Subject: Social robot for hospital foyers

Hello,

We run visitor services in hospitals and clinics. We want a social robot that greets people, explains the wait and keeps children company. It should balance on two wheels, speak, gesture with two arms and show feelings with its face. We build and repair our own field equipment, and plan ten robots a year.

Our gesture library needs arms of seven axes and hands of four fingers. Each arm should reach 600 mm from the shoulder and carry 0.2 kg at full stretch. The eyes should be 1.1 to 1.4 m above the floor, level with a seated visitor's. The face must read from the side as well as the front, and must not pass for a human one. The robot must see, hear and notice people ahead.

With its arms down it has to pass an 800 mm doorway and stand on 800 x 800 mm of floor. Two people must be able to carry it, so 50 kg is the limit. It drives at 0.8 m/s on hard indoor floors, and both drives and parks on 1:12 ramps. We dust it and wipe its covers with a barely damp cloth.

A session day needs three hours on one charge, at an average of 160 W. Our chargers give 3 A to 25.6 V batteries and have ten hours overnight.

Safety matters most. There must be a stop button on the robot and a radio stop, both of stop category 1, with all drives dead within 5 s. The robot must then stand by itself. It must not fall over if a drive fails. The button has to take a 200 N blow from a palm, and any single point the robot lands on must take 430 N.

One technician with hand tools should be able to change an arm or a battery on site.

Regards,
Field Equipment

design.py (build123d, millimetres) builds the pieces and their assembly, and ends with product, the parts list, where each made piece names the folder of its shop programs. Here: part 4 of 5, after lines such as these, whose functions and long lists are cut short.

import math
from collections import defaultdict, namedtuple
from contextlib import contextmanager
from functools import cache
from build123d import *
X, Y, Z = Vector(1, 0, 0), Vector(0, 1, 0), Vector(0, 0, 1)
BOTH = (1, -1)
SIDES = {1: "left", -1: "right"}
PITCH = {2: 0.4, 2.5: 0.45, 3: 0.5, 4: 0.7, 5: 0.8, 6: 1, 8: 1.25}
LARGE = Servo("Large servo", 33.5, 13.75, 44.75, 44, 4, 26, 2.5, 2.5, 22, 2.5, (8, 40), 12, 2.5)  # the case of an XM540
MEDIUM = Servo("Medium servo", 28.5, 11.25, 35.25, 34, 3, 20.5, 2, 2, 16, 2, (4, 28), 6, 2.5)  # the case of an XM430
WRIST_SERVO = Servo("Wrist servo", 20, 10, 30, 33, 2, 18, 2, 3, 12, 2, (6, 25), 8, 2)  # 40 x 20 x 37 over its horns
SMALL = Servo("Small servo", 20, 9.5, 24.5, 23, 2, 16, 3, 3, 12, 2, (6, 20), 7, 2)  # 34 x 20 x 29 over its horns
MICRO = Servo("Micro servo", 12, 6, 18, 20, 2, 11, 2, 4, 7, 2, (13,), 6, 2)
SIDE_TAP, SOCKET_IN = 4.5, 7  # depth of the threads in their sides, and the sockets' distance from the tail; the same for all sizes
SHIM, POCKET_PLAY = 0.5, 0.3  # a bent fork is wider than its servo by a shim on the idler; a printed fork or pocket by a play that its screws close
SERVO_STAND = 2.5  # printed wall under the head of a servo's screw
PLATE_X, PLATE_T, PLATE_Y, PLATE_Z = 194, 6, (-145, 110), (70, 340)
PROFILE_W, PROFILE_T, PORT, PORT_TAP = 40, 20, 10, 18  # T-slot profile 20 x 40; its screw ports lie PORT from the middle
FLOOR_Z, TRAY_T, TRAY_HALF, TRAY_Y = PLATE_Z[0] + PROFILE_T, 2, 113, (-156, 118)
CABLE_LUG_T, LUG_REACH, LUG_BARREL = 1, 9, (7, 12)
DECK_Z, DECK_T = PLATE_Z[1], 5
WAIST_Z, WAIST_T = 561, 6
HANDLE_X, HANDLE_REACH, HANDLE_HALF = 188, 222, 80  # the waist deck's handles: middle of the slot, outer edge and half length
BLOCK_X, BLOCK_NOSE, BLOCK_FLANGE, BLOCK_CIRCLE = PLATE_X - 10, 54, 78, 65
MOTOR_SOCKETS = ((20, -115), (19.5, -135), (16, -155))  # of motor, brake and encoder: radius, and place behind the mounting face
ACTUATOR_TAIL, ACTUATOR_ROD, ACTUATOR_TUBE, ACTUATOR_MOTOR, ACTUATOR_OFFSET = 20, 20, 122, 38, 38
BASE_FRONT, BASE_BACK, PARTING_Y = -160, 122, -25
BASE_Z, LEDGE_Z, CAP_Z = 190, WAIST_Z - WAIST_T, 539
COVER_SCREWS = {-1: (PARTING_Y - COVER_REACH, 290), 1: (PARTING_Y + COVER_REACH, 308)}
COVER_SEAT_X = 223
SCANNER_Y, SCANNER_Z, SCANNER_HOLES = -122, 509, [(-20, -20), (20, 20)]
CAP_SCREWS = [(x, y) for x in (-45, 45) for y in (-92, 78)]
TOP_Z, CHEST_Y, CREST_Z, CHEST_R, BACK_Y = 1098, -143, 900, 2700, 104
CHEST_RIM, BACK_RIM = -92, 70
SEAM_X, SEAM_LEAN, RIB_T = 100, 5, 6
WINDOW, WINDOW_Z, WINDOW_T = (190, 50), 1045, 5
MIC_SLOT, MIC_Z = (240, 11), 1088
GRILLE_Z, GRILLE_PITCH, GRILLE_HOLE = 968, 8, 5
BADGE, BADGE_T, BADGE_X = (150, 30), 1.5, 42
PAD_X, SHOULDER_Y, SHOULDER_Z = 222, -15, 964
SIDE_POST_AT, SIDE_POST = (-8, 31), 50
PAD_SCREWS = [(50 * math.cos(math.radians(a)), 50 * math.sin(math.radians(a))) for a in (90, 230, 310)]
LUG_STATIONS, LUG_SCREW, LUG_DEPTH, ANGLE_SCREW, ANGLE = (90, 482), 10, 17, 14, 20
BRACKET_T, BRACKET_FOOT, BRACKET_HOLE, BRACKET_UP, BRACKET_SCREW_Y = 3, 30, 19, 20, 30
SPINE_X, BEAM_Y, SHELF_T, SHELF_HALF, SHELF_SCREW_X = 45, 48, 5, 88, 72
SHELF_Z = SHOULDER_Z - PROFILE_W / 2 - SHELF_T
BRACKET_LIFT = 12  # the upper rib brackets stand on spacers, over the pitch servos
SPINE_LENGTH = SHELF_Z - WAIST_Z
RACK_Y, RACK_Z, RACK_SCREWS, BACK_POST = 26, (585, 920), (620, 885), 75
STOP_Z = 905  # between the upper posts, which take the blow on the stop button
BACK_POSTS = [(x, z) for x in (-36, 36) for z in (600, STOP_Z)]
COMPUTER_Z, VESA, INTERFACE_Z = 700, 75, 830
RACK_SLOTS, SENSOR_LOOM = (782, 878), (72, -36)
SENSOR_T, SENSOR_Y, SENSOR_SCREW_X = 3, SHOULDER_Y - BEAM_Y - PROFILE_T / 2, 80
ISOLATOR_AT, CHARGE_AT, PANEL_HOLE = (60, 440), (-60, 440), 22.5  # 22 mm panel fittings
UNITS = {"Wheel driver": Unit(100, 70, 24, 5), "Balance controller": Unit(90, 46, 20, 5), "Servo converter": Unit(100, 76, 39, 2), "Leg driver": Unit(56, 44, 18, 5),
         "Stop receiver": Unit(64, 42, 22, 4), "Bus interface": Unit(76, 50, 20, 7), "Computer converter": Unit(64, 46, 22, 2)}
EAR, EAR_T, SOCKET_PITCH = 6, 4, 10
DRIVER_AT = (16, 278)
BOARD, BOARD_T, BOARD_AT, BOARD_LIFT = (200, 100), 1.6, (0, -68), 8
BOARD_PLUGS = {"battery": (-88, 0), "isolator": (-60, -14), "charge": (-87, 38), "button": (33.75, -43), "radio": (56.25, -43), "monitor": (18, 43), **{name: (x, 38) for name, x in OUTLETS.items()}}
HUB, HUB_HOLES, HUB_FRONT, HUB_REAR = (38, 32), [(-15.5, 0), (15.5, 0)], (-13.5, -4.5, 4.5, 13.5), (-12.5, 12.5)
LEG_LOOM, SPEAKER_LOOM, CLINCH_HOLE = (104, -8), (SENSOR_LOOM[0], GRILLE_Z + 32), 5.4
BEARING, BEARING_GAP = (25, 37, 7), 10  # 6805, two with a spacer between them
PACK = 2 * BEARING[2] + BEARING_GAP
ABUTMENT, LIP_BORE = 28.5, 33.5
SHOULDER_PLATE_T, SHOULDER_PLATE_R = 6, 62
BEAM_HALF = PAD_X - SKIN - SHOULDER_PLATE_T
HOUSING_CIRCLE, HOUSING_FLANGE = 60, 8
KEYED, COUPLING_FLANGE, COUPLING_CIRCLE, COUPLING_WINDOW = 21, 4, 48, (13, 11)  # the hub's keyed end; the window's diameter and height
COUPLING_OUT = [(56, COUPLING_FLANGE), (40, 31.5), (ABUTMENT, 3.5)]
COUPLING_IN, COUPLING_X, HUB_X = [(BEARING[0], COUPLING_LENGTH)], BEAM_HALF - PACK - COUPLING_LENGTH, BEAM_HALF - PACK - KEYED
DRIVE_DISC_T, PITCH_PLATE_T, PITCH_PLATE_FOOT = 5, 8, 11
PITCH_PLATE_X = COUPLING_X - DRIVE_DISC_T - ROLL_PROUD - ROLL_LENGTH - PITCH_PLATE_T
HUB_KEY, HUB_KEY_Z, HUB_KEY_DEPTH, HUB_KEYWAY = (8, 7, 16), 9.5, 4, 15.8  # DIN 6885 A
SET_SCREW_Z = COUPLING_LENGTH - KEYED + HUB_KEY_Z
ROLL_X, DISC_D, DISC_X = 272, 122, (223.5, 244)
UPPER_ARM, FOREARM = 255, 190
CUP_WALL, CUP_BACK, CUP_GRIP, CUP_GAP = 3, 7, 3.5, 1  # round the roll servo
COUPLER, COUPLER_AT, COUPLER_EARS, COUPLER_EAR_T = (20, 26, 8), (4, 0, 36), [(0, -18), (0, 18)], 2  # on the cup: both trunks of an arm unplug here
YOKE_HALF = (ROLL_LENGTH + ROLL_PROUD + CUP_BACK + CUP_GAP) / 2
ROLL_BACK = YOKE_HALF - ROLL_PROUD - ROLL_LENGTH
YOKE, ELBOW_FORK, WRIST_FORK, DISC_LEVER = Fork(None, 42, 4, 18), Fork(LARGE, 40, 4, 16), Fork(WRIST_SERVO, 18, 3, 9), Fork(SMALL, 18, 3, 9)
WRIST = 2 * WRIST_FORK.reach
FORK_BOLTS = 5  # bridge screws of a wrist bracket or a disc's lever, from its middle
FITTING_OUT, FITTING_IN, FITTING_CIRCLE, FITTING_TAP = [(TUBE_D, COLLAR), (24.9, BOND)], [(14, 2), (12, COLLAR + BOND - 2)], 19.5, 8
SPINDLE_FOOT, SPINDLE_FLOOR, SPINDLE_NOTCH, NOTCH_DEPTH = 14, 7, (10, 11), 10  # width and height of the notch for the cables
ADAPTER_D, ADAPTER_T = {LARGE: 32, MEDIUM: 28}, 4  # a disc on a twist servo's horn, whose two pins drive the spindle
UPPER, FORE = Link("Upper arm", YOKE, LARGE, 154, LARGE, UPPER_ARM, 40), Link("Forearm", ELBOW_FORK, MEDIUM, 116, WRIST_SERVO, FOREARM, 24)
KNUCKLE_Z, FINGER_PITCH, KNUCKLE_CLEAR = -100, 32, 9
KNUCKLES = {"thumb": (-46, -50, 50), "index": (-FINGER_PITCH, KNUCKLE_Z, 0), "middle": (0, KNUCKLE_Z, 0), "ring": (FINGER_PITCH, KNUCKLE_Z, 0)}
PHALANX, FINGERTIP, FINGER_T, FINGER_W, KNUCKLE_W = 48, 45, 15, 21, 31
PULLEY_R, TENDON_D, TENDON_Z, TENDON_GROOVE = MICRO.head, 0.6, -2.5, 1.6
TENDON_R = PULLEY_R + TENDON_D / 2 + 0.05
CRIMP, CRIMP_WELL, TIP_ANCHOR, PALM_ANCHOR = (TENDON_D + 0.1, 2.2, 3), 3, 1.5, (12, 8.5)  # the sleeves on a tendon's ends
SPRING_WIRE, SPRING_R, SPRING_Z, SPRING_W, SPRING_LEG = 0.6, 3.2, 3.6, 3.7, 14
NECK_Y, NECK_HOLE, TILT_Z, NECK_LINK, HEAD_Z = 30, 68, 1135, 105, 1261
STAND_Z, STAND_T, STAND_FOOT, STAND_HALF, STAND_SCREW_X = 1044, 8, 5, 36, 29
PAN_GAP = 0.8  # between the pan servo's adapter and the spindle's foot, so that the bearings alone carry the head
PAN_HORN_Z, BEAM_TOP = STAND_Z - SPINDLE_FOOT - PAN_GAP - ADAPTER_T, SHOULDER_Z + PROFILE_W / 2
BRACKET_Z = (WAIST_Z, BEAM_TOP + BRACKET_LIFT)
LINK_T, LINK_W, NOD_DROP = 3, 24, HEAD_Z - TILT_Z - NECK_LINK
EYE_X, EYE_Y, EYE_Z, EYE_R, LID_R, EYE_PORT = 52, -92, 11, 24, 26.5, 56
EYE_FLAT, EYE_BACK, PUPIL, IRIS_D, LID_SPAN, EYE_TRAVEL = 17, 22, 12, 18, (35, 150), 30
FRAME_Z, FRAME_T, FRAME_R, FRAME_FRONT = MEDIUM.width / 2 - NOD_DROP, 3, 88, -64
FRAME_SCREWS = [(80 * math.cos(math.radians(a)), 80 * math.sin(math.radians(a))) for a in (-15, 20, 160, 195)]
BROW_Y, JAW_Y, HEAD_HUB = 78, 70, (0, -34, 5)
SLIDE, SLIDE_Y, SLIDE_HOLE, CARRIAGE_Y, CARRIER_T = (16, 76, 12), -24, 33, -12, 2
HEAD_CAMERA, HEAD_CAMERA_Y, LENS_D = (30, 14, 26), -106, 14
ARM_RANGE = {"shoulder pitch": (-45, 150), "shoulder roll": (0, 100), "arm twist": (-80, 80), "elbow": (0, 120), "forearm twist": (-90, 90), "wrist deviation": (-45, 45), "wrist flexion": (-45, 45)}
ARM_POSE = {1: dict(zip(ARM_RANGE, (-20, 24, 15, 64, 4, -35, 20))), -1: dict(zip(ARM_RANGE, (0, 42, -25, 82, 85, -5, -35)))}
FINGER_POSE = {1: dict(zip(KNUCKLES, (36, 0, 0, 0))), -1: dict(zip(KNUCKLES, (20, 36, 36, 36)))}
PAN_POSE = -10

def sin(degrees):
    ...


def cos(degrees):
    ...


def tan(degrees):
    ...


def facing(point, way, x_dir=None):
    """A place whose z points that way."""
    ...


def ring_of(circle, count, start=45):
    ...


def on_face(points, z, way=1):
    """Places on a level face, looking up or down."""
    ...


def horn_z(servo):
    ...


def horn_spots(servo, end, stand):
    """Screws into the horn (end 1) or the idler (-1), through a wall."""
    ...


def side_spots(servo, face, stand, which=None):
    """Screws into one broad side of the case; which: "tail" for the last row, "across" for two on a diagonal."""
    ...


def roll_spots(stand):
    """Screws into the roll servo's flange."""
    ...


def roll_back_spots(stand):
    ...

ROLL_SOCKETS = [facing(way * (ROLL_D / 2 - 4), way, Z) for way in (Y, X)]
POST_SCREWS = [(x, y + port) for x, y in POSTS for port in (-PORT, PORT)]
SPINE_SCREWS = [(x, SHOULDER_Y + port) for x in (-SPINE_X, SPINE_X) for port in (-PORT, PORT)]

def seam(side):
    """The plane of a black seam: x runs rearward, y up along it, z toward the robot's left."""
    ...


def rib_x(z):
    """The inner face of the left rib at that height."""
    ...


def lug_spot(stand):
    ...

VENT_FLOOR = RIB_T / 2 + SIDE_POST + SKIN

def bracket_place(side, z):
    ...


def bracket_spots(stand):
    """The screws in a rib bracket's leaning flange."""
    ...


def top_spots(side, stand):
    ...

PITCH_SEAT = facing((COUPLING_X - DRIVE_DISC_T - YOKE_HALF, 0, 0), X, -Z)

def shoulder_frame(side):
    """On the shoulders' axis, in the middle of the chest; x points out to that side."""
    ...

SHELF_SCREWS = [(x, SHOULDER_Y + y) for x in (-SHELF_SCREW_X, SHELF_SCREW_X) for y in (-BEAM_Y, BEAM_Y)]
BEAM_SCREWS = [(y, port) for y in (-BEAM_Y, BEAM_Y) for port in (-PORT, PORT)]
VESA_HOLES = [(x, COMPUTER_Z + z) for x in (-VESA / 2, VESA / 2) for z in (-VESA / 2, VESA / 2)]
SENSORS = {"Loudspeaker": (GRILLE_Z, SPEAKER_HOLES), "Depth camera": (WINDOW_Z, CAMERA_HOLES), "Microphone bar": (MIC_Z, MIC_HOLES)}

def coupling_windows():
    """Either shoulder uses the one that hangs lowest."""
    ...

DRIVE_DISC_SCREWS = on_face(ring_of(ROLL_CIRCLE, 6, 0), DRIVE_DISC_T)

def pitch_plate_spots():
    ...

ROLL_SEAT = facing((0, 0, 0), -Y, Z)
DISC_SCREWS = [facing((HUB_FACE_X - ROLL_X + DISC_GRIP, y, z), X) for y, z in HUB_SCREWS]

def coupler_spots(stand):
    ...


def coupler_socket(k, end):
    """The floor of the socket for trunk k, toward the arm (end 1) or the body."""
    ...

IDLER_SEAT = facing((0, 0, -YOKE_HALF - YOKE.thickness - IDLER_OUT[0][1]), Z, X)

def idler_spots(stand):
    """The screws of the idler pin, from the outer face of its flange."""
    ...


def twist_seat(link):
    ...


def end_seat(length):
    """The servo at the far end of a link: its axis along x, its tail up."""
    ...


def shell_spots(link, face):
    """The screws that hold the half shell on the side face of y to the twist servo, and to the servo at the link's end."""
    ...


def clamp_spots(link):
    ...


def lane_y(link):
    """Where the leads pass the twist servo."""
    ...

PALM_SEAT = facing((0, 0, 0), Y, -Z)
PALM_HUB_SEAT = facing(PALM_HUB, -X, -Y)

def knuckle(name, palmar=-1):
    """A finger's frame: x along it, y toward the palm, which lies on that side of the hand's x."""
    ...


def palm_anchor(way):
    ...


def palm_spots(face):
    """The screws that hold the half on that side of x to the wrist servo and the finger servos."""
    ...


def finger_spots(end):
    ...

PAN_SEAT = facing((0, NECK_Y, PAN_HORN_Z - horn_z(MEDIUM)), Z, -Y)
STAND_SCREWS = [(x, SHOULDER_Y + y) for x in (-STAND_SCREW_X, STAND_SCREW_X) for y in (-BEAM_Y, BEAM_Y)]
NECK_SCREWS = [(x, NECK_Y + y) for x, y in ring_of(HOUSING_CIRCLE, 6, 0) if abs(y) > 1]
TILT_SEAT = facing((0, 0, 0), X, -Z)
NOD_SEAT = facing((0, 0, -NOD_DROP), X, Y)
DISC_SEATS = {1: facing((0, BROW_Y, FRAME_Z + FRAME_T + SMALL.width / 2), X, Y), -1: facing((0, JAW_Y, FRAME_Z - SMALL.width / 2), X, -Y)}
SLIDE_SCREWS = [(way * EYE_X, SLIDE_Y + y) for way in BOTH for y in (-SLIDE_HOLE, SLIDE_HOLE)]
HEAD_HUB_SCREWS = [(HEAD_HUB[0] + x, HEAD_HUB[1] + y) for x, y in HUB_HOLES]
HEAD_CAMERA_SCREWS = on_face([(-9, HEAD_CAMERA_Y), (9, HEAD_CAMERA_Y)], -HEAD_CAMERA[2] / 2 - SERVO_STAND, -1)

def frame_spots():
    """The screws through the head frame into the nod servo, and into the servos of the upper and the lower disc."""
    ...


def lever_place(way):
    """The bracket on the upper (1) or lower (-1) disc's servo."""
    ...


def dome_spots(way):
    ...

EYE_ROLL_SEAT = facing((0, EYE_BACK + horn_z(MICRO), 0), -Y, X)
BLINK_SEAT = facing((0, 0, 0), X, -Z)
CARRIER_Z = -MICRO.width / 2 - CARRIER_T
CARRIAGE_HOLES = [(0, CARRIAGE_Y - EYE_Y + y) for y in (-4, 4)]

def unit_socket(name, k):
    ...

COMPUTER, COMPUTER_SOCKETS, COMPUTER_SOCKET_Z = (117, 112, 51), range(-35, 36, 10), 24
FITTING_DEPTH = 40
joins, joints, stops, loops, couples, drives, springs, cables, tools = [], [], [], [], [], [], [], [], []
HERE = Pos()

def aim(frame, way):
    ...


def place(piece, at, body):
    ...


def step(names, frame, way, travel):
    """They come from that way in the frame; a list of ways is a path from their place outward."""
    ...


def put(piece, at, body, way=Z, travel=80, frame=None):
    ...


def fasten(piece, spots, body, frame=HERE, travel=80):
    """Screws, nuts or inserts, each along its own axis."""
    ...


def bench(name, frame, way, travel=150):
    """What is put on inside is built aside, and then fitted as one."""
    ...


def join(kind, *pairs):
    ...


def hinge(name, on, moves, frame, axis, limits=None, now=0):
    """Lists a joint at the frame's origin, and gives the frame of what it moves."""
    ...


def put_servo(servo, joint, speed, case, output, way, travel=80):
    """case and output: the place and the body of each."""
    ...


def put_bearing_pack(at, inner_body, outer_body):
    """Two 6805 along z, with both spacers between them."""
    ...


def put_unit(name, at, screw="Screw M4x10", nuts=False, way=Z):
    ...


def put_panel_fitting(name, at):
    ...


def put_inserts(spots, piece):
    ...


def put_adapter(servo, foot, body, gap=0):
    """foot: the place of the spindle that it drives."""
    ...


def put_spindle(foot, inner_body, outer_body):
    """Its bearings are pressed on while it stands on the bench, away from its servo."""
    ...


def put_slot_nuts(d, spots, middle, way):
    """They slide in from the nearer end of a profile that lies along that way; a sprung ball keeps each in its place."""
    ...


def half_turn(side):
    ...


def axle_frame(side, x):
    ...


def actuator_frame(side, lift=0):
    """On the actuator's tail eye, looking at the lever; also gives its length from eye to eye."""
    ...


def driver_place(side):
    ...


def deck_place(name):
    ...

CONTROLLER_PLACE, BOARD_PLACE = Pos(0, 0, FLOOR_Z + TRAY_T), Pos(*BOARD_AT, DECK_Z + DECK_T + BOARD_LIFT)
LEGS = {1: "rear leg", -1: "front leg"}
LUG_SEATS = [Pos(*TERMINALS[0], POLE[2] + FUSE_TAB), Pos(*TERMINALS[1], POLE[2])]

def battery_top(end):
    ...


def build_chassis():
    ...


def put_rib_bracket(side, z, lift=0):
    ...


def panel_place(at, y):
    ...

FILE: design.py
def build_base():
    build_chassis()
    with bench("waist", HERE, Z):
        put("Waist deck", Pos(0, 0, LEDGE_Z), "frame")
        put("Waist edging", Pos(0, SHOULDER_Y, LEDGE_Z) * Rot(0, 0, 90), "frame")
        for x in (-SPINE_X, SPINE_X):
            middle = Vector(x, SHOULDER_Y, WAIST_Z + SPINE_LENGTH / 2)
            with bench(f"spine at {x}", HERE, Z, 80):
                put("Spine", facing(middle, Z, Y), "frame")
                put_slot_nuts(4, [facing((x + math.copysign(PROFILE_T / 2, x), SHOULDER_Y + PORT, z), X * x, Y) for z in RACK_SCREWS], middle, Z)
        fasten("Screw M6x20", on_face(SPINE_SCREWS, LEDGE_Z, -1), "frame")
        with bench("waist cap", HERE, -Z):
            put("Waist cap", HERE, "frame")
            put("Laser scanner", Pos(0, SCANNER_Y, SCANNER_Z), "frame", [Y * 80, Z * -100])
            fasten("Screw M3x8", on_face(SCANNER_HOLES, -4, -1), "frame", Pos(0, SCANNER_Y, SCANNER_Z))
        fasten("Tapping screw 2.9x13", on_face(CAP_SCREWS, WAIST_Z), "frame")
        for side in BOTH:
            put_rib_bracket(side, WAIST_Z)
    fasten("Screw M6x20", on_face(POST_SCREWS, WAIST_Z), "frame")
    for side in BOTH:
        for end, (y, z) in COVER_SCREWS.items():
            spacer = put("Cover spacer", facing((side * (PLATE_X + PLATE_T), y, z), X * side, Y * end), "frame")
            join("glue", (spacer, f"Side plate-{2 if side > 0 else 1}"))
    put("Base front cover", HERE, "frame", -Y, 200)
    with bench("base rear cover", HERE, Y, 200):
        put("Base rear cover", HERE, "frame")
        put_panel_fitting("Isolator", panel_place(ISOLATOR_AT, BASE_BACK))
        put_panel_fitting("Charge socket", panel_place(CHARGE_AT, BASE_BACK))
    for side in BOTH:
        put(f"{SIDES[side].title()} wheel cover", HERE, "frame", X * side, 100)
        fasten("Screw M4x30", [facing((side * COVER_SEAT_X, y, z), X * side) for y, z in COVER_SCREWS.values()], "frame", travel=100)


def pitch_frame(side):
    return shoulder_frame(side) * Rot(-side * ARM_POSE[side]["shoulder pitch"], 0, 0)


def along(frame, x):
    """A place on the shoulder's axis, with z pointing outward."""
    return frame * facing((x, 0, 0), X, Y)


def build_shoulder(side):
    link, fixed, turned = f"{SIDES[side]} shoulder", shoulder_frame(side), pitch_frame(side)
    with bench(f"{link} unit", fixed, X):
        with bench(f"{link} bearings", fixed, X):
            put("Bearing housing", fixed * facing((BEAM_HALF, 0, 0), -X, Y), "frame")
            rings = put_bearing_pack(along(fixed, BEAM_HALF - PACK), link, "frame")
        put("Shoulder plate", along(fixed, BEAM_HALF), "frame")
        fasten("Screw M4x14", on_face(ring_of(HOUSING_CIRCLE, 6, 0), -HOUSING_FLANGE, -1), "frame", along(fixed, BEAM_HALF))
        shaft = along(turned, HUB_X)
        hub = put("Shoulder hub", shaft, link)
        join("press", *[(inner, hub) for inner, _ in rings])
        put("Hub key", shaft * facing((BEARING[0] / 2 - HUB_KEY_DEPTH, 0, HUB_KEY_Z), X, Y), link)
    fasten("Sunk screw M6x20", on_face(BEAM_SCREWS, SHOULDER_PLATE_T), "frame", along(fixed, BEAM_HALF))


def put_round_servo(joint, case, output):
    """case and output: the place and the body of each."""
    step(names := [place("Roll servo case", *case), place("Roll servo output", *output)], case[0], Z, 80)
    drives.append({"joint": joint, "by": names, "rated": 7, "peak": 12, "speed": 90})  # its current limit is set to 12 of its 20 N m


def build_pitch_drive(side):
    """The hub's bearings carry the arm; the servo gives it only torque, and its encoder reads the joint itself."""
    link, fixed, turned = f"{SIDES[side]} shoulder", shoulder_frame(side), pitch_frame(side)
    seat, disc, coupling, plate = fixed * PITCH_SEAT, along(turned, COUPLING_X - DRIVE_DISC_T), along(turned, COUPLING_X), along(fixed, PITCH_PLATE_X)
    with bench(f"{link} drive", fixed, [X * -KEYED - X, Z * 100]):
        put_round_servo(f"{link} pitch", (seat, "frame"), (disc * Pos(0, 0, -YOKE_HALF), link))
        put("Drive disc", disc, link)
        fasten("Sunk screw M3x10", DRIVE_DISC_SCREWS, link, disc)
        sleeve = put("Shoulder coupling", coupling, link)
        join("glue", (put("Window bush", coupling * coupling_windows()[side > 0], link, Z, 20), sleeve))
        fasten("Screw M3x8", on_face(ring_of(COUPLING_CIRCLE, 4, 0), COUPLING_FLANGE), link, coupling)
    fasten("Set screw M4x5", [facing((BEARING[0] / 2 - HUB_KEY_DEPTH + HUB_KEY[1] + 5, 0, SET_SCREW_Z), X)], link, coupling, 8)
    put("Pitch plate", plate, "frame", -Y)
    fasten("Screw M4x16", pitch_plate_spots(), "frame", plate)
    fasten("Screw M3x14", roll_back_spots(PITCH_PLATE_T), "frame", seat, 30)


TILT = Pos(0, NECK_Y, TILT_Z) * Rot(0, 0, PAN_POSE)
HEAD = TILT * Pos(0, 0, HEAD_Z - TILT_Z)
PAN_FOOT = Pos(0, NECK_Y, STAND_Z - SPINDLE_FOOT) * Rot(0, 0, PAN_POSE - 90)


def build_neck_base():
    hinge("neck pan", "frame", "neck", Pos(0, NECK_Y, STAND_Z), Z, (-60, 60), PAN_POSE)
    with bench("neck base", HERE, Z):
        stand = put("Neck stand", HERE, "frame")
        put_inserts(on_face(NECK_SCREWS, STAND_Z), stand)
        with bench("pan servo", PAN_SEAT, -X, 80):
            put_servo(MEDIUM, "neck pan", 120, (PAN_SEAT, "frame"), (PAN_SEAT * Rot(0, 0, PAN_POSE), "neck"), -X)
            put_adapter(MEDIUM, PAN_FOOT, "neck", PAN_GAP)
        fasten("Screw M2.5x6", [spot for face in BOTH for spot in side_spots(MEDIUM, face, SERVO_STAND, "across")], "frame", PAN_SEAT)
    fasten("Screw M5x10", on_face(STAND_SCREWS, BEAM_TOP + STAND_FOOT), "frame")
    with bench("neck spindle", HERE, Z):  # four screws free it again, and it lifts off its servo
        spindle = put_spindle(PAN_FOOT, "neck", "frame")
        put("Bearing housing", Pos(0, NECK_Y, STAND_Z), "frame")
        join("glue", (put("Neck yoke", TILT, "neck"), spindle))
    fasten("Screw M4x14", on_face(NECK_SCREWS, STAND_Z + HOUSING_FLANGE), "frame")


def sensor_place(name):
    return facing((0, SENSOR_Y - SENSOR_T, SENSORS[name][0]), -Y, X)


COMPUTER_PLACE, INTERFACE_PLACE = facing((0, RACK_Y, COMPUTER_Z), Y, -X), facing((0, RACK_Y, INTERFACE_Z), Y, -X)


def build_torso():
    with bench("shoulders", HERE, Z):
        put("Shoulder shelf", Pos(0, 0, SHELF_Z), "frame")
        put("Shelf edging", Pos(0, SHOULDER_Y, SHELF_Z) * Rot(0, 0, 90), "frame")
        for y in (SHOULDER_Y - BEAM_Y, SHOULDER_Y + BEAM_Y):
            with bench(f"beam at {y}", HERE, Z):
                put("Shoulder beam", facing((0, y, SHOULDER_Z), X, Z), "frame")
                pairs = lambda x, z, way: [facing((side * x, y, z), Z * way, Y) for side in BOTH]
                put_slot_nuts(5, pairs(STAND_SCREW_X, BEAM_TOP, 1) + pairs(rib_x(BRACKET_Z[1]) - BRACKET_HOLE, BEAM_TOP, 1) + pairs(SHELF_SCREW_X, SHELF_Z + SHELF_T, -1), Vector(), X)
                sensors = [facing((side * SENSOR_SCREW_X, SENSOR_Y, SHOULDER_Z + PORT), -Y, Z) for side in BOTH if y < SHOULDER_Y]
                put_slot_nuts(4, pairs(PITCH_PLATE_X + PITCH_PLATE_T / 2, SHELF_Z + SHELF_T, -1) + sensors, Vector(), X)
        fasten("Screw M5x10", on_face(SHELF_SCREWS, SHELF_Z, -1), "frame")
        for side in BOTH:
            build_shoulder(side)
            build_pitch_drive(side)
            put_rib_bracket(side, BRACKET_Z[1], BRACKET_LIFT)
    fasten("Screw M6x20", on_face(SPINE_SCREWS, SHELF_Z + SHELF_T), "frame")
    build_neck_base()
    with bench("computer tray", HERE, Y):
        put("Computer tray", HERE, "frame")
        fasten("Tray edging", [panel_place((0, z), RACK_Y - TRAY_T) for z in RACK_SLOTS], "frame")
        put("Computer", COMPUTER_PLACE, "frame")
        fasten("Screw M4x6", [facing((x, RACK_Y - TRAY_T, z), -Y) for x, z in VESA_HOLES], "frame")
        put_unit("Bus interface", INTERFACE_PLACE, nuts=True)
        fasten("Back post", [panel_place(at, RACK_Y) for at in BACK_POSTS], "frame")
        fasten("Nut M4", [facing((x, RACK_Y - TRAY_T, z), -Y) for x, z in BACK_POSTS], "frame")
    fasten("Screw M4x6", [facing((side * (SPINE_X + PROFILE_T / 2 + TRAY_T), SHOULDER_Y + PORT, z), X * side) for side in BOTH for z in RACK_SCREWS], "frame")
    with bench("sensors", HERE, -Y):
        put("Sensor plate", facing((0, SENSOR_Y, 0), -Y, X), "frame")
        put("Plate grommet", panel_place(SPEAKER_LOOM, SENSOR_Y - SENSOR_T), "frame")
        for name, (_, holes) in SENSORS.items():
            put(name, sensor_place(name), "frame")
            fasten("Screw M3x8", on_face(holes, -SENSOR_T, -1), "frame", sensor_place(name))
    fasten("Screw M4x8", [facing((x, SENSOR_Y - SENSOR_T, SHOULDER_Z + PORT), -Y) for x in (-SENSOR_SCREW_X, SENSOR_SCREW_X)], "frame")

    on_rib = lambda side, at, out: seam(side).location * facing((*at, side * out), Z * side, X)
    lugs = {side: [on_rib(side, (CHEST_RIM, station), -RIB_T / 2) for station in LUG_STATIONS] for side in BOTH}
    for side in BOTH:
        with bench(f"{SIDES[side]} rib", seam(side).location, [Y * 55, Z * side * 200]):
            put("Seam rib", seam(side).location, "frame")
            for at in lugs[side]:
                put("Chest angle", at, "frame", -Z)
                fasten("Button screw M4x8", on_face([(ANGLE_SCREW, 0)], -TRAY_T, -1), "frame", at)
        fasten("Screw M4x12", [bracket_place(side, z) * spot for z in BRACKET_Z for spot in bracket_spots(RIB_T)], "frame")
    with bench("top cover", HERE, Z):
        put_inserts(top_spots(1, 0) + top_spots(-1, 0), put("Top cover", HERE, "frame"))
    for side in BOTH:
        fasten("Button screw M4x12", top_spots(side, RIB_T), "frame")
        fasten("Side post", [on_rib(side, SIDE_POST_AT, RIB_T / 2)], "frame")
        put(f"{SIDES[side].title()} side shell", seam(side).location, "frame", X * side, 150, HERE)
        fasten("Button screw M4x8", [on_rib(side, SIDE_POST_AT, VENT_FLOOR)] + [along(shoulder_frame(side), PAD_X) * Pos(x, y) for x, y in PAD_SCREWS], "frame")
    fasten("Handle edging", [Pos(side * HANDLE_X, SHOULDER_Y, LEDGE_Z) * Rot(0, 0, 90) for side in BOTH], "frame", travel=40)
    with bench("chest", HERE, -Y):
        chest = put("Chest panel", HERE, "frame")
        join("glue", (put("Chest window", facing((0, CHEST_Y + 4.5 + WINDOW_T, WINDOW_Z), -Y, X), "frame"), chest), (put("Name plate", facing((BADGE_X, CHEST_Y - 0.1, CREST_Z), -Y, X), "frame"), chest))
        for at in lugs[1] + lugs[-1]:
            join("glue", (lug := put("Chest lug", at, "frame", X), chest))
            put_inserts([at * lug_spot(0)], lug)
    fasten("Button screw M4x8", [at * lug_spot(TRAY_T) for at in lugs[1] + lugs[-1]], "frame")
    with bench("back", HERE, Y):
        put("Back panel", HERE, "frame")
        put_panel_fitting("Stop button", panel_place((0, STOP_Z), BACK_Y))
    fasten("Button screw M4x8", [panel_place(at, BACK_Y) for at in BACK_POSTS], "frame")


def put_hub(at, body, screw):
    put("Servo hub", at, body)
    fasten(screw, on_face(HUB_HOLES, BOARD_T), body, at)


def build_finger(side, name, hand):
    finger, palm, bend, base = f"{SIDES[side]} {name}", f"{SIDES[side]} hand", FINGER_POSE[side][name], hand * knuckle(name, -side)
    first = hinge(finger, palm, finger, base, Z, (0, 90), bend)
    pivot = first * Pos(PHALANX, 0, 0)
    second = hinge(f"{finger} tip", finger, f"{finger} tip", pivot, Z, (0, 90), bend)
    with bench(finger, hand, -X):
        phalanx = put("Phalanx", first, finger)
        with bench(f"{finger} tip", second, X, 60):
            put("Fingertip", second, f"{finger} tip")
            put("Tendon crimp", second * facing((TENDON_R, -TIP_ANCHOR, TENDON_Z), -Y), f"{finger} tip", Z, 20)
            spring = put(f"Finger spring bent {bend}", pivot * Pos(0, 0, SPRING_Z), f"{finger} tip", -X, frame=second)
        join("glue", (put("Finger pin", pivot * Pos(0, 0, -10), finger), phalanx))
        put_servo(MICRO, finger, 90, (base * Rot(0, 0, 180), palm), (first, finger), X)
        fasten("Screw M2x5", finger_spots(1) + finger_spots(-1), finger, first)
    couples.append({"follows": f"{finger} tip", "drive": finger, "ratio": 1, "cable": True})  # the tendon bends it, and the spring straightens it
    springs.append({"copy": spring, "from": [finger, (pivot * Pos(-SPRING_LEG, -SPRING_R, SPRING_Z)).position], "to": [f"{finger} tip", (second * Pos(SPRING_LEG, -SPRING_R, SPRING_Z)).position]})
    return base, first, second


Arm = namedtuple("Arm", "shoulder yoke upper fork forearm wrist hand")


def arm_joints(side):
    """Lists the seven joints; gives each link's body and its frame as the robot stands."""
    links = Arm(*[f"{SIDES[side]} {link}" for link in ("shoulder", "yoke", "upper arm", "elbow fork", "forearm", "wrist", "hand")])
    shifts = [HERE, Pos(ROLL_X, 0, 0), HERE, Pos(0, 0, -UPPER_ARM), HERE, Pos(0, 0, -FOREARM), Pos(0, 0, -WRIST)]
    axes = [X * -side, -Y, Z * side, X * -side, Z * side, X * -side, Y]
    frames = [shoulder_frame(side)]
    for (name, limits), on, moves, shift, axis in zip(ARM_RANGE.items(), ("frame", *links), links, shifts, axes):
        frames.append(hinge(f"{SIDES[side]} {name}", on, moves, frames[-1] * shift, axis, limits, ARM_POSE[side][name]))
    return links, Arm(*frames[1:])


def put_fork_screws(sizes, seat, body, screw):
    """The horn's side is tightened first; the shim then slides in beside the idler."""
    fasten(screw, horn_spots(sizes.servo, 1, sizes.thickness), body, seat)
    put("Large shim" if sizes.servo is LARGE else "Small shim", seat * Pos(0, 0, -horn_z(sizes.servo) - SHIM), body, -Y, 30)
    fasten(screw, horn_spots(sizes.servo, -1, sizes.thickness + SHIM), body, seat)


def build_link(joint, speed, above, below, link, fork_name, turned):
    """Closes a link round the servo at its end: half a shell, the twist unit with its tube and fork, the other half. above, below: body and frame."""
    (upper, parent), (lower, child) = above, below
    screws = {face: shell_spots(link, face) for face in BOTH}
    end_screw, foot = f"Screw M{link.end.side_screw}x6", parent * Pos(0, 0, -link.foot)
    put(f"{link.name} shell", child, lower, -Y)
    fasten(end_screw, screws[-1][1], lower, child)
    with bench(joint, child, Y):
        put_servo(link.twist, joint, speed, (child * twist_seat(link), lower), (parent * twist_seat(link), upper), Z)
        put_adapter(link.twist, foot, upper)
        with bench(f"{joint} spindle", foot, Z, 40):  # it lifts off its servo again once the cover is off
            spindle = put_spindle(foot, upper, lower)
            sleeve = put("Twist sleeve", foot * Pos(0, 0, SPINDLE_FOOT), lower)
            pipe = put(f"{link.name} tube", foot * Pos(0, 0, SPINDLE_FOOT + PACK), upper)
            bridge = parent * Pos(0, 0, -link.fork.reach) * Rot(0, 0, turned)
            fitting = put("Tube fitting", bridge * Rot(180, 0, 0), upper, -Z)
            put(fork_name, bridge, upper)
            put("Fork grommet", bridge, upper)
            fasten("Screw M3x10", on_face(ring_of(FITTING_CIRCLE, 4), link.fork.thickness), upper, bridge)
            join("glue", (pipe, spindle), (pipe, fitting))
    join("clamp", (put(f"{link.name} cover", child, lower, [Y * 23, X * 100]), sleeve))
    fasten("Screw M2.5x6", screws[-1][0] + screws[1][0], lower, child)
    fasten(end_screw, screws[1][1], lower, child)
    fasten("Tapping screw 2.9x13", clamp_spots(link), lower, child)


def build_arm(side):
    link, at = arm_joints(side)
    name, hand, roll = SIDES[side], at.hand * half_turn(side), at.shoulder * Pos(ROLL_X, 0, 0)
    seat, rolled = roll * ROLL_SEAT, at.yoke * ROLL_SEAT
    with bench(f"{name} shoulder disc", roll, X):
        disc = put("Shoulder disc", roll, link.shoulder)
        join("glue", (put("Idler bush", seat * Pos(0, 0, ROLL_BACK - CUP_BACK), link.shoulder, -Z), disc))
        put_round_servo(f"{name} shoulder roll", (seat, link.shoulder), (rolled, link.yoke))
        fasten("Screw M3x8", roll_back_spots(CUP_GRIP), link.shoulder, seat)
    fasten("Screw M4x14", DISC_SCREWS, link.shoulder, roll)
    put("Arm coupler", roll * Pos(COUPLER_AT), link.shoulder)
    fasten("Tapping screw 2.2x6.5", coupler_spots(COUPLER_EAR_T), link.shoulder, roll)
    with bench(f"{name} arm", at.yoke, -Z):
        palm = put("Palm", hand, link.hand)
        put_hub(hand * PALM_HUB_SEAT, link.hand, "Tapping screw 2.2x6.5")
        fingers = [build_finger(side, finger, hand) for finger in KNUCKLES]
        flexion = at.wrist * Pos(0, 0, -WRIST) * half_turn(side) * PALM_SEAT
        put_servo(WRIST_SERVO, f"{name} wrist flexion", 300, (hand * PALM_SEAT, link.hand), (flexion, link.wrist), Y)
        put("Palm cover", hand, link.hand, -X)
        fasten("Screw M2x6", palm_spots(-side) + palm_spots(side)[:2], link.hand, hand)
        fasten("Tendon crimp", [base * palm_anchor(-1) for base, _, _ in fingers], link.hand, travel=20)  # crimped on its seat, with the finger held straight
        fasten("Screw M2x6", palm_spots(side)[2:], link.hand, hand)
        with bench(f"{name} wrist brackets", at.wrist, Z):
            backs = [at.wrist * Pos(0, 0, -WRIST / 2) * turned for turned in (HERE, Rot(0, 0, 90 * side) * Rot(180, 0, 0))]
            for back in backs:
                put("Wrist bracket", back, link.wrist)
            for back in backs:
                fasten("Button screw M2.5x6", on_face([(0, -FORK_BOLTS), (0, FORK_BOLTS)], WRIST_FORK.thickness), link.wrist, back)
        put_fork_screws(WRIST_FORK, flexion, link.wrist, "Screw M2x6")
        put_servo(WRIST_SERVO, f"{name} wrist deviation", 300, (at.forearm * end_seat(FOREARM), link.forearm), (at.wrist * end_seat(0), link.wrist), X)
        put_fork_screws(WRIST_FORK, at.wrist * end_seat(0), link.wrist, "Screw M2x6")
        build_link(f"{name} forearm twist", 180, (link.fork, at.fork), (link.forearm, at.forearm), FORE, "Elbow fork", 0)
        put_servo(LARGE, f"{name} elbow", 120, (at.upper * end_seat(UPPER_ARM), link.upper), (at.fork * end_seat(0), link.fork), X)
        put_fork_screws(ELBOW_FORK, at.fork * end_seat(0), link.fork, "Screw M2.5x6")
        build_link(f"{name} arm twist", 120, (link.yoke, at.yoke), (link.upper, at.upper), UPPER, "Shoulder yoke", 90)
    put("Idler pin", rolled * IDLER_SEAT, link.yoke, -Z)
    fasten("Button screw M3x6", idler_spots(0), link.yoke, rolled)
    fasten("Screw M3x10", roll_spots(YOKE.thickness), link.yoke, rolled)
    tools.append({"on": palm, "at": (at.hand * Pos(-15, 0, KNUCKLE_Z + 20)).position, "payload_kg": 0.2})
    return link, at, fingers


def eye_frame(side):
    return HEAD * Pos(side * EYE_X, EYE_Y, EYE_Z)


def build_eye(side):
    name, eye = SIDES[side], eye_frame(side)
    slide, ball, lid = f"{name} eye slide", f"{name} eye", f"{name} lid"
    joints.append({"name": slide, "type": "slide", "on": "head", "moves": slide, "at": eye.position, "axis": aim(eye, -Y), "range": [0, EYE_TRAVEL]})
    hinge(f"{name} lid roll", slide, ball, eye, Y * side, (-30, 30))
    hinge(f"{name} blink", ball, lid, eye, X, (0, 80))
    unit = [place("Eye slide", HEAD * Pos(side * EYE_X, SLIDE_Y, FRAME_Z), "head"), place("Eye carriage", HEAD * Pos(side * EYE_X, CARRIAGE_Y, FRAME_Z), slide)]
    step(unit, HEAD, -Z, 60)
    drives.append({"joint": slide, "by": unit, "rated": 1.5, "peak": 3, "speed": 100})
    fasten("Screw M2x6", on_face([hole for hole in SLIDE_SCREWS if hole[0] * side > 0], FRAME_Z + FRAME_T), "head", HEAD)
    with bench(ball, eye, Z):
        white = put("Eyeball", eye, ball)
        put_servo(MICRO, f"{name} lid roll", 400, (eye * EYE_ROLL_SEAT, slide), (eye * EYE_ROLL_SEAT, ball), -Z)
        fasten("Screw M2x6", horn_spots(MICRO, 1, SERVO_STAND), ball, eye * EYE_ROLL_SEAT)
        put_servo(MICRO, f"{name} blink", 400, (eye * BLINK_SEAT, ball), (eye * BLINK_SEAT, lid), -X)
        fasten("Screw M2x6", side_spots(MICRO, 1, SERVO_STAND), ball, eye * BLINK_SEAT)
        join("glue", (put("Iris", eye, ball, -Y), white))
        put("Eyelid", eye, lid)
        fasten("Screw M2x10", [spot for end in BOTH for spot in horn_spots(MICRO, end, EYE_FLAT + 2 - horn_z(MICRO))], lid, eye * BLINK_SEAT)
        put("Eye carrier", eye * Pos(0, 0, CARRIER_Z), slide, -Z)
        fasten("Screw M2x5", side_spots(MICRO, -1, CARRIER_T), slide, eye * EYE_ROLL_SEAT)
    fasten("Screw M2x6", on_face(CARRIAGE_HOLES, CARRIER_Z + CARRIER_T), slide, eye)


DISCS = {1: "upper disc", -1: "lower disc"}

def build_head():
    hinge("neck tilt", "neck", "neck link", TILT, X, (-20, 20))
    hinge("head nod", "neck link", "head", HEAD * Pos(0, 0, -NOD_DROP), X, (-20, 20))
    put_servo(MEDIUM, "neck tilt", 90, (TILT * TILT_SEAT, "neck"), (TILT * TILT_SEAT, "neck link"), -X)
    fasten("Screw M2.5x6", [spot for face in BOTH for spot in side_spots(MEDIUM, face, SERVO_STAND, "tail")], "neck", TILT * TILT_SEAT)
    nod_screws, *disc_screws = frame_spots()
    link_screws = lambda seat: fasten("Screw M2x5", horn_spots(MEDIUM, 1, LINK_T) + horn_spots(MEDIUM, -1, LINK_T), "neck link", seat)
    with bench("head", HERE, Z):
        put("Middle disc", HEAD, "head")
        put("Head camera", HEAD * Pos(0, HEAD_CAMERA_Y, 0), "head", [Y * 50, Z * 60])
        fasten("Screw M2x6", HEAD_CAMERA_SCREWS, "head", HEAD)
        with bench("head frame", HEAD, Z, 200):
            put("Head frame", HEAD * Pos(0, 0, FRAME_Z), "head")
            with bench("neck links", HEAD, -Z):
                put_servo(MEDIUM, "head nod", 90, (HEAD * NOD_SEAT, "head"), (HEAD * NOD_SEAT, "neck link"), Z)
                for way in BOTH:
                    put("Neck link", TILT * facing((way * horn_z(MEDIUM), 0, 0), X * way, Z), "neck link")
                link_screws(HEAD * NOD_SEAT)
            fasten("Screw M2.5x6", nod_screws, "head", HEAD)
            for way, screws in zip((-1, 1), disc_screws[::-1]):
                seat = HEAD * DISC_SEATS[way]
                hinge(DISCS[way], "head", DISCS[way], seat, Z * -way, (0, 20))
                with bench(f"{DISCS[way]} servo", HEAD, Z * way):
                    put_servo(SMALL, DISCS[way], 120, (seat, "head"), (seat, DISCS[way]), Z)
                    put("Disc lever", HEAD * lever_place(way), DISCS[way], -Z)
                    put_fork_screws(DISC_LEVER, seat, DISCS[way], "Screw M2x6")
                fasten("Screw M2x6", screws, "head", HEAD)
            fasten("Hub spacer", on_face(HEAD_HUB_SCREWS, FRAME_Z + FRAME_T), "head", HEAD)
            put_hub(HEAD_HUB_PLACE, "head", "Screw M2x10")
            for side in BOTH:
                build_eye(side)
        fasten("Tapping screw 2.9x13", on_face(FRAME_SCREWS, FRAME_Z + FRAME_T), "head", HEAD)
        for way in BOTH:
            put(DISCS[way].capitalize(), HEAD, DISCS[way], Z * way, 150)
            fasten("Screw M2.5x8", dome_spots(way), DISCS[way], HEAD)
    link_screws(TILT * TILT_SEAT)


HEAD_HUB_PLACE = HEAD * Pos(HEAD_HUB[0], HEAD_HUB[1], FRAME_Z + FRAME_T + HEAD_HUB[2])


# ================================================================ Cables
BEND = 3.3  # the radius of every bend, in diameters
LEAD, BUS, DATA, PAIR, CORE, FEED, RAIL = 1.2, 2, 3, 4, 5, 6, 7  # diameters; the flat bus cable by its thickness
COIL_Z, COIL_END = (8.5, 5.8), 315  # the spare turns of two leads round a twist spindle: their heights over its foot, and the angle at which they leave
UPPER_COIL, FORE_COIL, NECK_COIL = 125, 136, 123  # the lead in such a turn, the same left and right; wound up at the end of the range it has 8, 20 and 11 to spare
ROLL_LOOP = 68  # the bow of an arm's trunks round the shoulder; with the arm hanging they have 10 to spare


def via(body, frame, *points):
    return [(body, (frame * Pos(point)).position) for point in points]


def fixed(*points):
    return via("frame", HERE, *points)


def cable(d, *runs, finish="black rubber", radius=None):
    """Straight from corner to corner, with every corner rounded."""
    corners, radius = [corner for run in runs for corner in run], radius or BEND * d
    through = [[*corners[0], (corners[1][1] - corners[0][1]).normalized()]]
    for (_, before), (body, corner), (_, after) in zip(corners, corners[1:], corners[2:]):
        come, go = (corner - before).normalized(), (after - corner).normalized()
        angle = come.get_angle(go)
        if angle < 0.1:
            through.append([body, corner, come])
            continue
        start, inward, count = corner - come * radius * tan(angle / 2), (go - come * come.dot(go)).normalized(), math.ceil(angle / 31)
        for a in (angle * k / count for k in range(count + 1)):
            through.append([body, start + (come * sin(a) + inward * (1 - cos(a))) * radius, come * cos(a) + inward * sin(a)])
    through.append([*corners[-1], (corners[-1][1] - corners[-2][1]).normalized()])
    cables.append({"d": d, "finish": finish, "through": through})


def plug(body, frame, stand):
    """From the floor of the socket at this place, straight out of it."""
    return via(body, frame, (0, 0, 0), (0, 0, stand))


def unit_plug(name, at, k, stand):
    return plug("frame", at * Pos(unit_socket(name, k) - Z * 5), stand + 5)


def board_plug(name, z, x=0, y=0):
    return plug("frame", BOARD_PLACE * Pos(*BOARD_PLUGS[name], BOARD_T) * Pos(x, y), z - BOARD_PLACE.position.Z - BOARD_T)


def servo_plug(body, servo, seat, end, stand):
    """Stand is measured from the case. Leads that meet at one plug are spliced to each other in its boot, and only a tail goes on to its contacts."""
    if servo is MICRO:
        return plug(body, seat * facing((servo.tail, 0, 0), X), stand)
    return plug(body, seat * facing((servo.tail - SOCKET_IN, 0, end * (servo.height / 2 - 3)), Z * end), stand + 3)


def hub_plug(body, seat, x, edge, stand):
    return plug(body, seat * facing((x, edge * (HUB[1] / 2 - 2), BOARD_T + 2), Y * edge), stand + 2)


def computer_plug(k, z):
    top = COMPUTER[1] / 2 - 8
    return plug("frame", COMPUTER_PLACE * facing((-COMPUTER_SOCKETS[k], top, COMPUTER_SOCKET_Z), Y), z - COMPUTER_Z - top)


def bus_port(x, lane=0):
    """Out of the bus interface, and up to the tray's upper slot; three leads may leave one socket, a lane apart."""
    return unit_plug("Bus interface", Pos(0, 0, lane) * INTERFACE_PLACE, 3 - x // SOCKET_PITCH, 26 - lane) + fixed((x, RACK_Y + 46 - lane, RACK_SLOTS[1] - lane))


def coil(inner, spindle, outer, around, k, length):
    """Lead k: down a spindle's bore, out of its notch, and round it in a turn that opens as the joint unwinds it."""
    way, z, beside = aim(around.inverse() * spindle, X), COIL_Z[k], 1.2 - 2.4 * k
    first = math.degrees(math.atan2(way.Y, way.X))
    count = round((COIL_END - first) / 47)
    pitch = (COIL_END - first) / count
    radius = (length + ABUTMENT / 2) / (1 + 2 * count * sin(pitch / 2))
    turn = [(radius * cos(first + n * pitch), radius * sin(first + n * pitch), z - 2.5 * n / count) for n in range(1, count + 1)]
    return via(inner, spindle, (beside, 0, 45), (beside, 0, z), (radius + 0.5, -1.5, z)) + via(outer, around, *turn)


def bow(start, end, length, centre):
    """So much cable between two corners, in three equal legs that bulge away from centre."""
    (first, a), (last, b) = start, end
    way, out, leg = (b - a).normalized(), (a + b) / 2 - centre, length / 3
    crest = (a + b) / 2 + (out - way * out.dot(way)).normalized() * math.sqrt(leg**2 - ((b - a).length - leg) ** 2 / 4)
    return [start, (first, crest - way * leg / 2), (last, crest + way * leg / 2), end]


def lay_base_cables():
    pole = lambda end, seat, stand: plug("frame", battery_top(end) * seat * Pos(0, LUG_REACH, LUG_BARREL[1] / 2), stand)
    fitting = lambda at, x, y: fixed((at[0] + x, BASE_BACK - FITTING_DEPTH, at[1]), (at[0] + x, y, at[1]))
    deck = lambda name, k, z: unit_plug(name, deck_place(name), k, z - DECK_Z - DECK_T - UNITS[name].height)
    controller = lambda k, z: unit_plug("Balance controller", CONTROLLER_PLACE, k, z - FLOOR_Z - TRAY_T - UNITS["Balance controller"].height)
    plus, minus = LUG_SEATS
    cable(CORE, pole(-1, minus, 42), pole(1, plus, 42)[::-1])
    cable(CORE, pole(-1, plus, 28), fixed((-66, -6, 310), (-66, -6, 440)), board_plug("battery", 440, y=-3.6)[::-1], finish="red rubber")
    cable(CORE, pole(1, minus, 24), fixed((-58, 6, 320), (-58, 6, 450)), board_plug("battery", 450, y=3.6)[::-1])
    # The rear cover's leads have 120 to spare, so that it can be drawn off and unplugged
    for way in BOTH:
        cable(CORE, board_plug("isolator", 485 - 4 * way, 3.6 * way), fixed((ISOLATOR_AT[0] + 4 * way, -20, 485 - 4 * way)), fitting(ISOLATOR_AT, 4 * way, 30)[::-1], finish="red rubber")
    cable(PAIR, fitting(CHARGE_AT, -3, 55), fixed((-90, 40, 510)), board_plug("charge", 510)[::-1])
    cable(DATA, fitting(CHARGE_AT, 3, 65), fixed((-40, 70, 520)), deck("Stop receiver", 3, 520)[::-1])
    cable(FEED, board_plug("left wheel", 400), fixed((64, 6, 400), (64, 6, 312)), unit_plug("Wheel driver", driver_place(1), 0, 45)[::-1])
    cable(FEED, board_plug("right wheel", 390), fixed((-40, -6, 390), (-40, -6, 294), (-95, -10, 292)), unit_plug("Wheel driver", driver_place(-1), 0, 30)[::-1])
    cable(FEED, board_plug("servos", 416), deck("Servo converter", 1, 416)[::-1])
    cable(PAIR, board_plug("legs", 428), deck("Leg driver", 0, 428)[::-1])
    cable(PAIR, board_plug("computer", 400), deck("Computer converter", 0, 400)[::-1])
    cable(DATA, board_plug("controller", 398), fixed((-10, 9, 398), (-10, 9, 200)), controller(1, 150)[::-1])
    cable(DATA, controller(3, 372), deck("Leg driver", 1, 385)[::-1])
    cable(CORE, board_plug("radio", 440), deck("Stop receiver", 0, 440)[::-1])
    cable(DATA, board_plug("monitor", 408), deck("Stop receiver", 1, 408)[::-1])
    cable(DATA, deck("Stop receiver", 2, 385), fixed((100, 0, 385)), deck("Leg driver", 4, 385)[::-1])
    for side in BOTH:
        driver, motor = driver_place(side), axle_frame(side, BLOCK_X - PLATE_T)
        for k, d, (radius, z) in zip((1, 2, 3), (CORE, DATA, DATA), MOTOR_SOCKETS):
            cable(d, plug("frame", motor * facing((3 - radius, 0, z), -X), 40), via("frame", half_turn(side), (BLOCK_X - PLATE_T + z, 19 - 6 * k, DRIVER_AT[1])), unit_plug("Wheel driver", driver, k, 30)[::-1])
        cable(DATA, controller(2 + 2 * side, 120), fixed((side * 20, 20, 138), (side * 20, 20, 185), (side * 14, -side * 12, 240)), unit_plug("Wheel driver", driver, 4, 154)[::-1])
        z, across = (400, []) if side > 0 else (465, fixed((60, -5, 465)))
        gland = plug(f"{LEGS[side]} actuator", actuator_frame(side)[0] * facing((ACTUATOR_TAIL + 12, 20, -ACTUATOR_OFFSET), Y), 30)
        cable(PAIR, deck("Leg driver", 2 + (side > 0), z), across, via("frame", half_turn(side), (*LEG_LOOM, z), (*LEG_LOOM, 315)), gland[::-1])

    # Up through the waist
    cable(RAIL, deck("Servo converter", 0, 480), fixed((0, 12, 520), (0, 12, 700), (0, 0, RACK_SLOTS[1])), bus_port(0)[::-1], finish="red rubber")
    cable(PAIR, deck("Computer converter", 1, 490), fixed((-8, -25, 530), (-8, -25, 600), (-15, -25, RACK_SLOTS[0])), computer_plug(2, RACK_SLOTS[0])[::-1])
    cable(DATA, controller(2, 600), fixed((8, -8, RACK_SLOTS[0])), computer_plug(4, RACK_SLOTS[0])[::-1])
    cable(DATA, fixed((8, SCANNER_Y + 25, 520), (8, -35, 520), (8, -35, 600), (20, -35, RACK_SLOTS[0])), computer_plug(5, RACK_SLOTS[0])[::-1])
    cable(PAIR, board_plug("button", 490), fixed((0, -52, 520), (0, -52, 600), (24, -60, 929), (24, 48, 929), (0, 48, STOP_Z), (0, BACK_Y - FITTING_DEPTH, STOP_Z)), finish="yellow rubber")


def lay_torso_cables():
    (x, y), back = SENSOR_LOOM, SENSOR_Y - SENSOR_T
    cable(DATA, unit_plug("Bus interface", INTERFACE_PLACE, 4, 16), fixed((-5, 62, 795)), computer_plug(3, 775)[::-1])
    cable(DATA, fixed((-x, back, WINDOW_Z), (-x, y, WINDOW_Z), (-x, y, 790), (-x, 50, 790)), computer_plug(0, 790)[::-1])
    cable(DATA, fixed((x, back, MIC_Z - 2), (x, y + 5, MIC_Z - 2), (x, y + 5, 790), (x, 50, 790)), computer_plug(6, 790)[::-1])
    cable(DATA, fixed((32, -95, GRILLE_Z + 15), (45, -95, GRILLE_Z + 15), (x, -95, SPEAKER_LOOM[1]), (x, y - 5, SPEAKER_LOOM[1]), (x, y - 5, 775), (x, 50, 775)), computer_plug(7, 775)[::-1])
    for side in BOTH:
        socket = plug("frame", shoulder_frame(side) * PITCH_SEAT * ROLL_SOCKETS[1], 40)
        cable(DATA, bus_port(side * 30), fixed((side * 30, -46, RACK_SLOTS[1]), (side * 95, -46, RACK_SLOTS[1])), socket[::-1])


def lay_tendon(side, name, base, first, second):
    """From its crimp in the palm round the back of the servo's head, across the phalanx, and round the tip's pulley to its crimp."""
    finger, bend, r = f"{SIDES[side]} {name}", FINGER_POSE[side][name], TENDON_R
    cross = math.degrees(math.asin(2 * r / PHALANX))

    def wrap(body, frame, start, end, z):
        count, way = math.ceil(abs(end - start) / 30), math.copysign(1, end - start)
        return [[body, (frame * Pos(r * cos(a), r * sin(a), z)).position, aim(frame, Vector(-sin(a), cos(a)) * way)] for k in range(count + 1) for a in [start + (end - start) * k / count]]

    palm = wrap(f"{SIDES[side]} hand", base, -90, bend + cross - 90, 0)
    pulley = wrap(f"{finger} tip", second, 90 + cross - bend, 0, TENDON_Z)
    middle = [finger, (palm[-1][1] + pulley[0][1]) / 2, (pulley[0][1] - palm[-1][1]).normalized()]
    (x, y), bow = PALM_ANCHOR, BEND * TENDON_D
    anchor = [[palm[0][0], (base * Pos(point)).position, aim(base, way)] for point, way in (((-x, -y - CRIMP[2]), Y), ((-x, -r - bow), Y), ((bow - x, -r), X))]
    end = [pulley[0][0], (second * Pos(r, -TIP_ANCHOR - CRIMP[2], TENDON_Z)).position, pulley[-1][2]]
    cables.append({"d": TENDON_D, "finish": "steel", "through": [*anchor, *palm, middle, *pulley, end]})


def lay_arm_cables(side, link, at, fingers):
    roll, hand = at.shoulder * Pos(ROLL_X, 0, 0), at.hand * half_turn(side)
    window = along(at.shoulder, COUPLING_X) * coupling_windows()[side > 0]
    x, back = COUPLING_X + COUPLING_WINDOW[1], DISC_X[1] - ROLL_X - 4

    def through_hub(lane):
        """From the bus interface, in a hanging loop to the coupling's window, and along the hub's bore."""
        z = RACK_SLOTS[1] - lane
        hanging = fixed((side * 20, -51, z), (side * 115, -51, z), (side * (x - 25), SHOULDER_Y + lane, z - 25), (side * (x + 15), SHOULDER_Y + lane, z - 10))
        return bus_port(side * 20, lane) + hanging + via(link.shoulder, window, (0, lane, 9), (0, lane, -COUPLING_OUT[1][0] / 2))

    def coupler_plug(k, end, stand):
        return plug(link.shoulder, roll * Pos(COUPLER_AT) * coupler_socket(k, end), stand)

    def to_upper_arm(k):
        """From the coupler in a bow round the roll servo, and down the tube."""
        y, foot, (socket, out) = 1.2 - 2.4 * k, Pos(0, 0, -UPPER.foot), coupler_plug(k, 1, 20)
        entry, middle = via(link.yoke, at.yoke, (28, y, -32.5), (y, y, -32.5))
        return [socket, *bow(out, entry, ROLL_LOOP, roll.position), middle] + coil(link.yoke, at.yoke * foot, link.upper, at.upper * foot, k, UPPER_COIL)

    def twist_plug(body, child, sizes):
        return servo_plug(body, sizes.twist, child * twist_seat(sizes), 1, 10)

    def past_twist(body, child, sizes, x, z):
        """From the end of the coil down beside the twist servo."""
        return via(body, child, (x, lane_y(sizes), 4 - sizes.foot), (x, lane_y(sizes), z))

    def end_plug(body, child, sizes, x):
        return servo_plug(body, sizes.end, child * end_seat(sizes.length), 1, x - sizes.end.height / 2)

    cable(DATA, through_hub(0), plug(link.shoulder, roll * ROLL_SEAT * ROLL_SOCKETS[0], 16)[::-1])
    for k, way in enumerate(BOTH):
        cable(BUS, through_hub(3 * way), via(link.shoulder, roll, (back, 3 * way, 0), (back, 3 * way, 24), (-20, 3 * way, COUPLER_AT[2] + COUPLER[2] / 2)), coupler_plug(k, -1, 10)[::-1])
    twist, elbow = twist_plug(link.upper, at.upper, UPPER), end_plug(link.upper, at.upper, UPPER, 31)
    cable(BUS, to_upper_arm(1), twist[::-1])
    cable(BUS, twist, past_twist(link.upper, at.upper, UPPER, 31, LARGE.tail - SOCKET_IN - UPPER_ARM), elbow[::-1])

    twist, deviation, foot = twist_plug(link.forearm, at.forearm, FORE), end_plug(link.forearm, at.forearm, FORE, 26), Pos(0, 0, -FORE.foot)
    cable(BUS, to_upper_arm(0), past_twist(link.upper, at.upper, UPPER, 27, 28 - UPPER_ARM), via(link.fork, at.fork, (35, 0, 0), (35, side * 24, -16), (10, side * 24, -27), (0, 0, -27)),
          coil(link.fork, at.fork * foot, link.forearm, at.forearm * foot, 0, FORE_COIL), twist[::-1])
    cable(BUS, twist, past_twist(link.forearm, at.forearm, FORE, 22, -145), via(link.forearm, at.forearm, (26, lane_y(FORE), WRIST_SERVO.tail - SOCKET_IN - FOREARM)), deviation[::-1])
    seat, grey = hand * PALM_HUB_SEAT, {"finish": "grey plastic"}
    across = lambda out: via(link.wrist, at.wrist, (27 + out, 0, -4), (18 + out, side * (26 + out), -18), (out, side * 27, -WRIST))
    cable(BUS, deviation, across(0), servo_plug(link.hand, WRIST_SERVO, hand * PALM_SEAT, 1, 9)[::-1])
    cable(BUS, deviation, across(2.5), via(link.hand, hand, (2.5 * side, 24, -WRIST_SERVO.tail - 3)), hub_plug(link.hand, seat, 0, 1, 5)[::-1])
    for name, (x, edge, stand) in zip(KNUCKLES, ((HUB_REAR[1], 1, 3), (HUB_FRONT[3], -1, 5), (HUB_FRONT[2], -1, 4), (HUB_FRONT[0], -1, 4))):
        cable(LEAD, hub_plug(link.hand, seat, x, edge, stand), servo_plug(link.hand, MICRO, hand * knuckle(name) * Rot(0, 0, 180), 1, 4)[::-1], **grey)
    for name, frames in zip(KNUCKLES, fingers):
        lay_tendon(side, name, *frames)


def lay_head_cables():
    around, tilt, nod, hub = PAN_SEAT * Pos(0, 0, horn_z(MEDIUM) + ADAPTER_T + PAN_GAP), TILT * TILT_SEAT, HEAD * NOD_SEAT, HEAD_HUB_PLACE
    brow, jaw = [HEAD * DISC_SEATS[way] for way in BOTH]
    pan_plug, tilt_plug, nod_plug = servo_plug("frame", MEDIUM, PAN_SEAT, 1, 10), servo_plug("neck", MEDIUM, tilt, 1, 12), servo_plug("head", MEDIUM, nod, 1, 14)
    cable(DATA, bus_port(10), fixed((10, 10, RACK_SLOTS[1]), (6, -32, 900), (6, -32, 960)), via("frame", around, (50, 6, 4)), pan_plug[::-1])
    cable(BUS, pan_plug, coil("neck", PAN_FOOT, "frame", around, 0, NECK_COIL)[::-1], via("neck", TILT, (0, -2, -43), (29, -2, -43)), tilt_plug[::-1])
    cable(BUS, tilt_plug, via("neck link", TILT, (26, -2, 4), (26, -2, 30), (10, -2, 42), (10, -2, 58), (10, 22, 72)), via("head", HEAD, (31, 27, -45)), nod_plug[::-1])
    cable(BUS, nod_plug, servo_plug("head", SMALL, jaw, 1, 14)[::-1])
    cable(BUS, servo_plug("head", SMALL, jaw, -1, 11), via("head", HEAD, (-22, 56, 6)), servo_plug("head", SMALL, brow, -1, 8)[::-1])
    cable(BUS, nod_plug, via("head", HEAD, (31, 26, 10)), hub_plug("head", hub, 0, 1, 16)[::-1])
    cable(BUS, via("head", HEAD, (0, HEAD_CAMERA_Y + HEAD_CAMERA[1] / 2, 0), (0, -80, 0), (0, -68, -16), (8, -22, -30)), via("neck link", TILT, (6, 2, 75), (10, 2, 42), (26, 2, 30), (26, 2, 0)),
          via("neck", TILT, (32, 6, -16), (32, 2, -47), (0, 2, -47)), coil("neck", PAN_FOOT, "frame", around, 1, NECK_COIL), via("frame", around, (26, -6, 1), (46, -6, 1)),
          fixed((-6, -32, 960), (-6, -32, 900), (-25, -32, 850), (-25, -32, RACK_SLOTS[0])), computer_plug(1, RACK_SLOTS[0])[::-1])
    for side in BOTH:
        slide, ball, eye, grey = f"{SIDES[side]} eye slide", f"{SIDES[side]} eye", eye_frame(side), {"finish": "grey plastic"}
        cable(LEAD, hub_plug("head", hub, side * HUB_REAR[1], 1, 8), via("head", HEAD, (side * 31, -10, 5), (side * 31, -10, -13), (side * (EYE_X - SLIDE[0] / 2), -10, -13)), **grey)
        cable(LEAD, hub_plug("head", hub, side * HUB_FRONT[2], -1, 6), via("head", HEAD, (side * 5, -56, 26), (side * 25, -20, 26)), via(slide, eye, (24, 62, 10)), servo_plug(slide, MICRO, eye * EYE_ROLL_SEAT, 1, 6)[::-1], **grey)
        cable(LEAD, hub_plug("head", hub, side * HUB_FRONT[3], -1, 6), via("head", HEAD, (side * 24, -56, 4), (side * 24, -24, 0)), via(slide, eye, (-side * 14, 68, -11), (-side * 14, 24, -11)),
              via(ball, eye, (0, 16, -22.3)), servo_plug(ball, MICRO, eye * BLINK_SEAT, 1, 4.3)[::-1], **grey)


def build_robot():
    build_base()
    build_torso()
    for side in BOTH:
        lay_arm_cables(side, *build_arm(side))
    build_head()
    lay_base_cables()
    lay_torso_cables()
    lay_head_cables()


# ================================================================ The product
WHITE, BLACK, GREY, TAN, SILVER = "#e4e6e4 plastic", "black plastic", "#4c524e paint", "#dcb26e plastic", "#c4c4c0 metallic paint"
METAL, DARK_METAL = "aluminium", "black anodised"


def made(material, finish, *names):
    return {name: {"folder": name.lower().replace(" ", "_"), "material": material, "finish": finish} for name in names}


def bought(what, finish, grams=None, material=None, threads=None, **more):
    given = {"bought": what, "finish": finish, "grams": grams, "material": material, "threads": threads, **more}
    return {key: value for key, value in given.items() if value}


def tapped(spots, d, depth, male=False, pitch=None):
    return [{"male": male, "d": d, "pitch": pitch or PITCH[d], "from": spot.position, "to": (spot * Pos(0, 0, -depth)).position} for spot in spots]


def servo_pieces(servo, what, grams, finish=BLACK):
    return {f"{servo.name} case": bought(what, finish, round(0.9 * grams), threads=tapped(side_spots(servo, 1, 0) + side_spots(servo, -1, 0), servo.side_screw, SIDE_TAP)),
            f"{servo.name} output": bought(what, METAL, grams - round(0.9 * grams), threads=tapped(horn_spots(servo, 1, 0) + horn_spots(servo, -1, 0), servo.horn_screw, servo.horn_tap))}


def back_holes(holes, d, depth=6):
    return tapped(on_face(holes, 0, -1), d, depth)
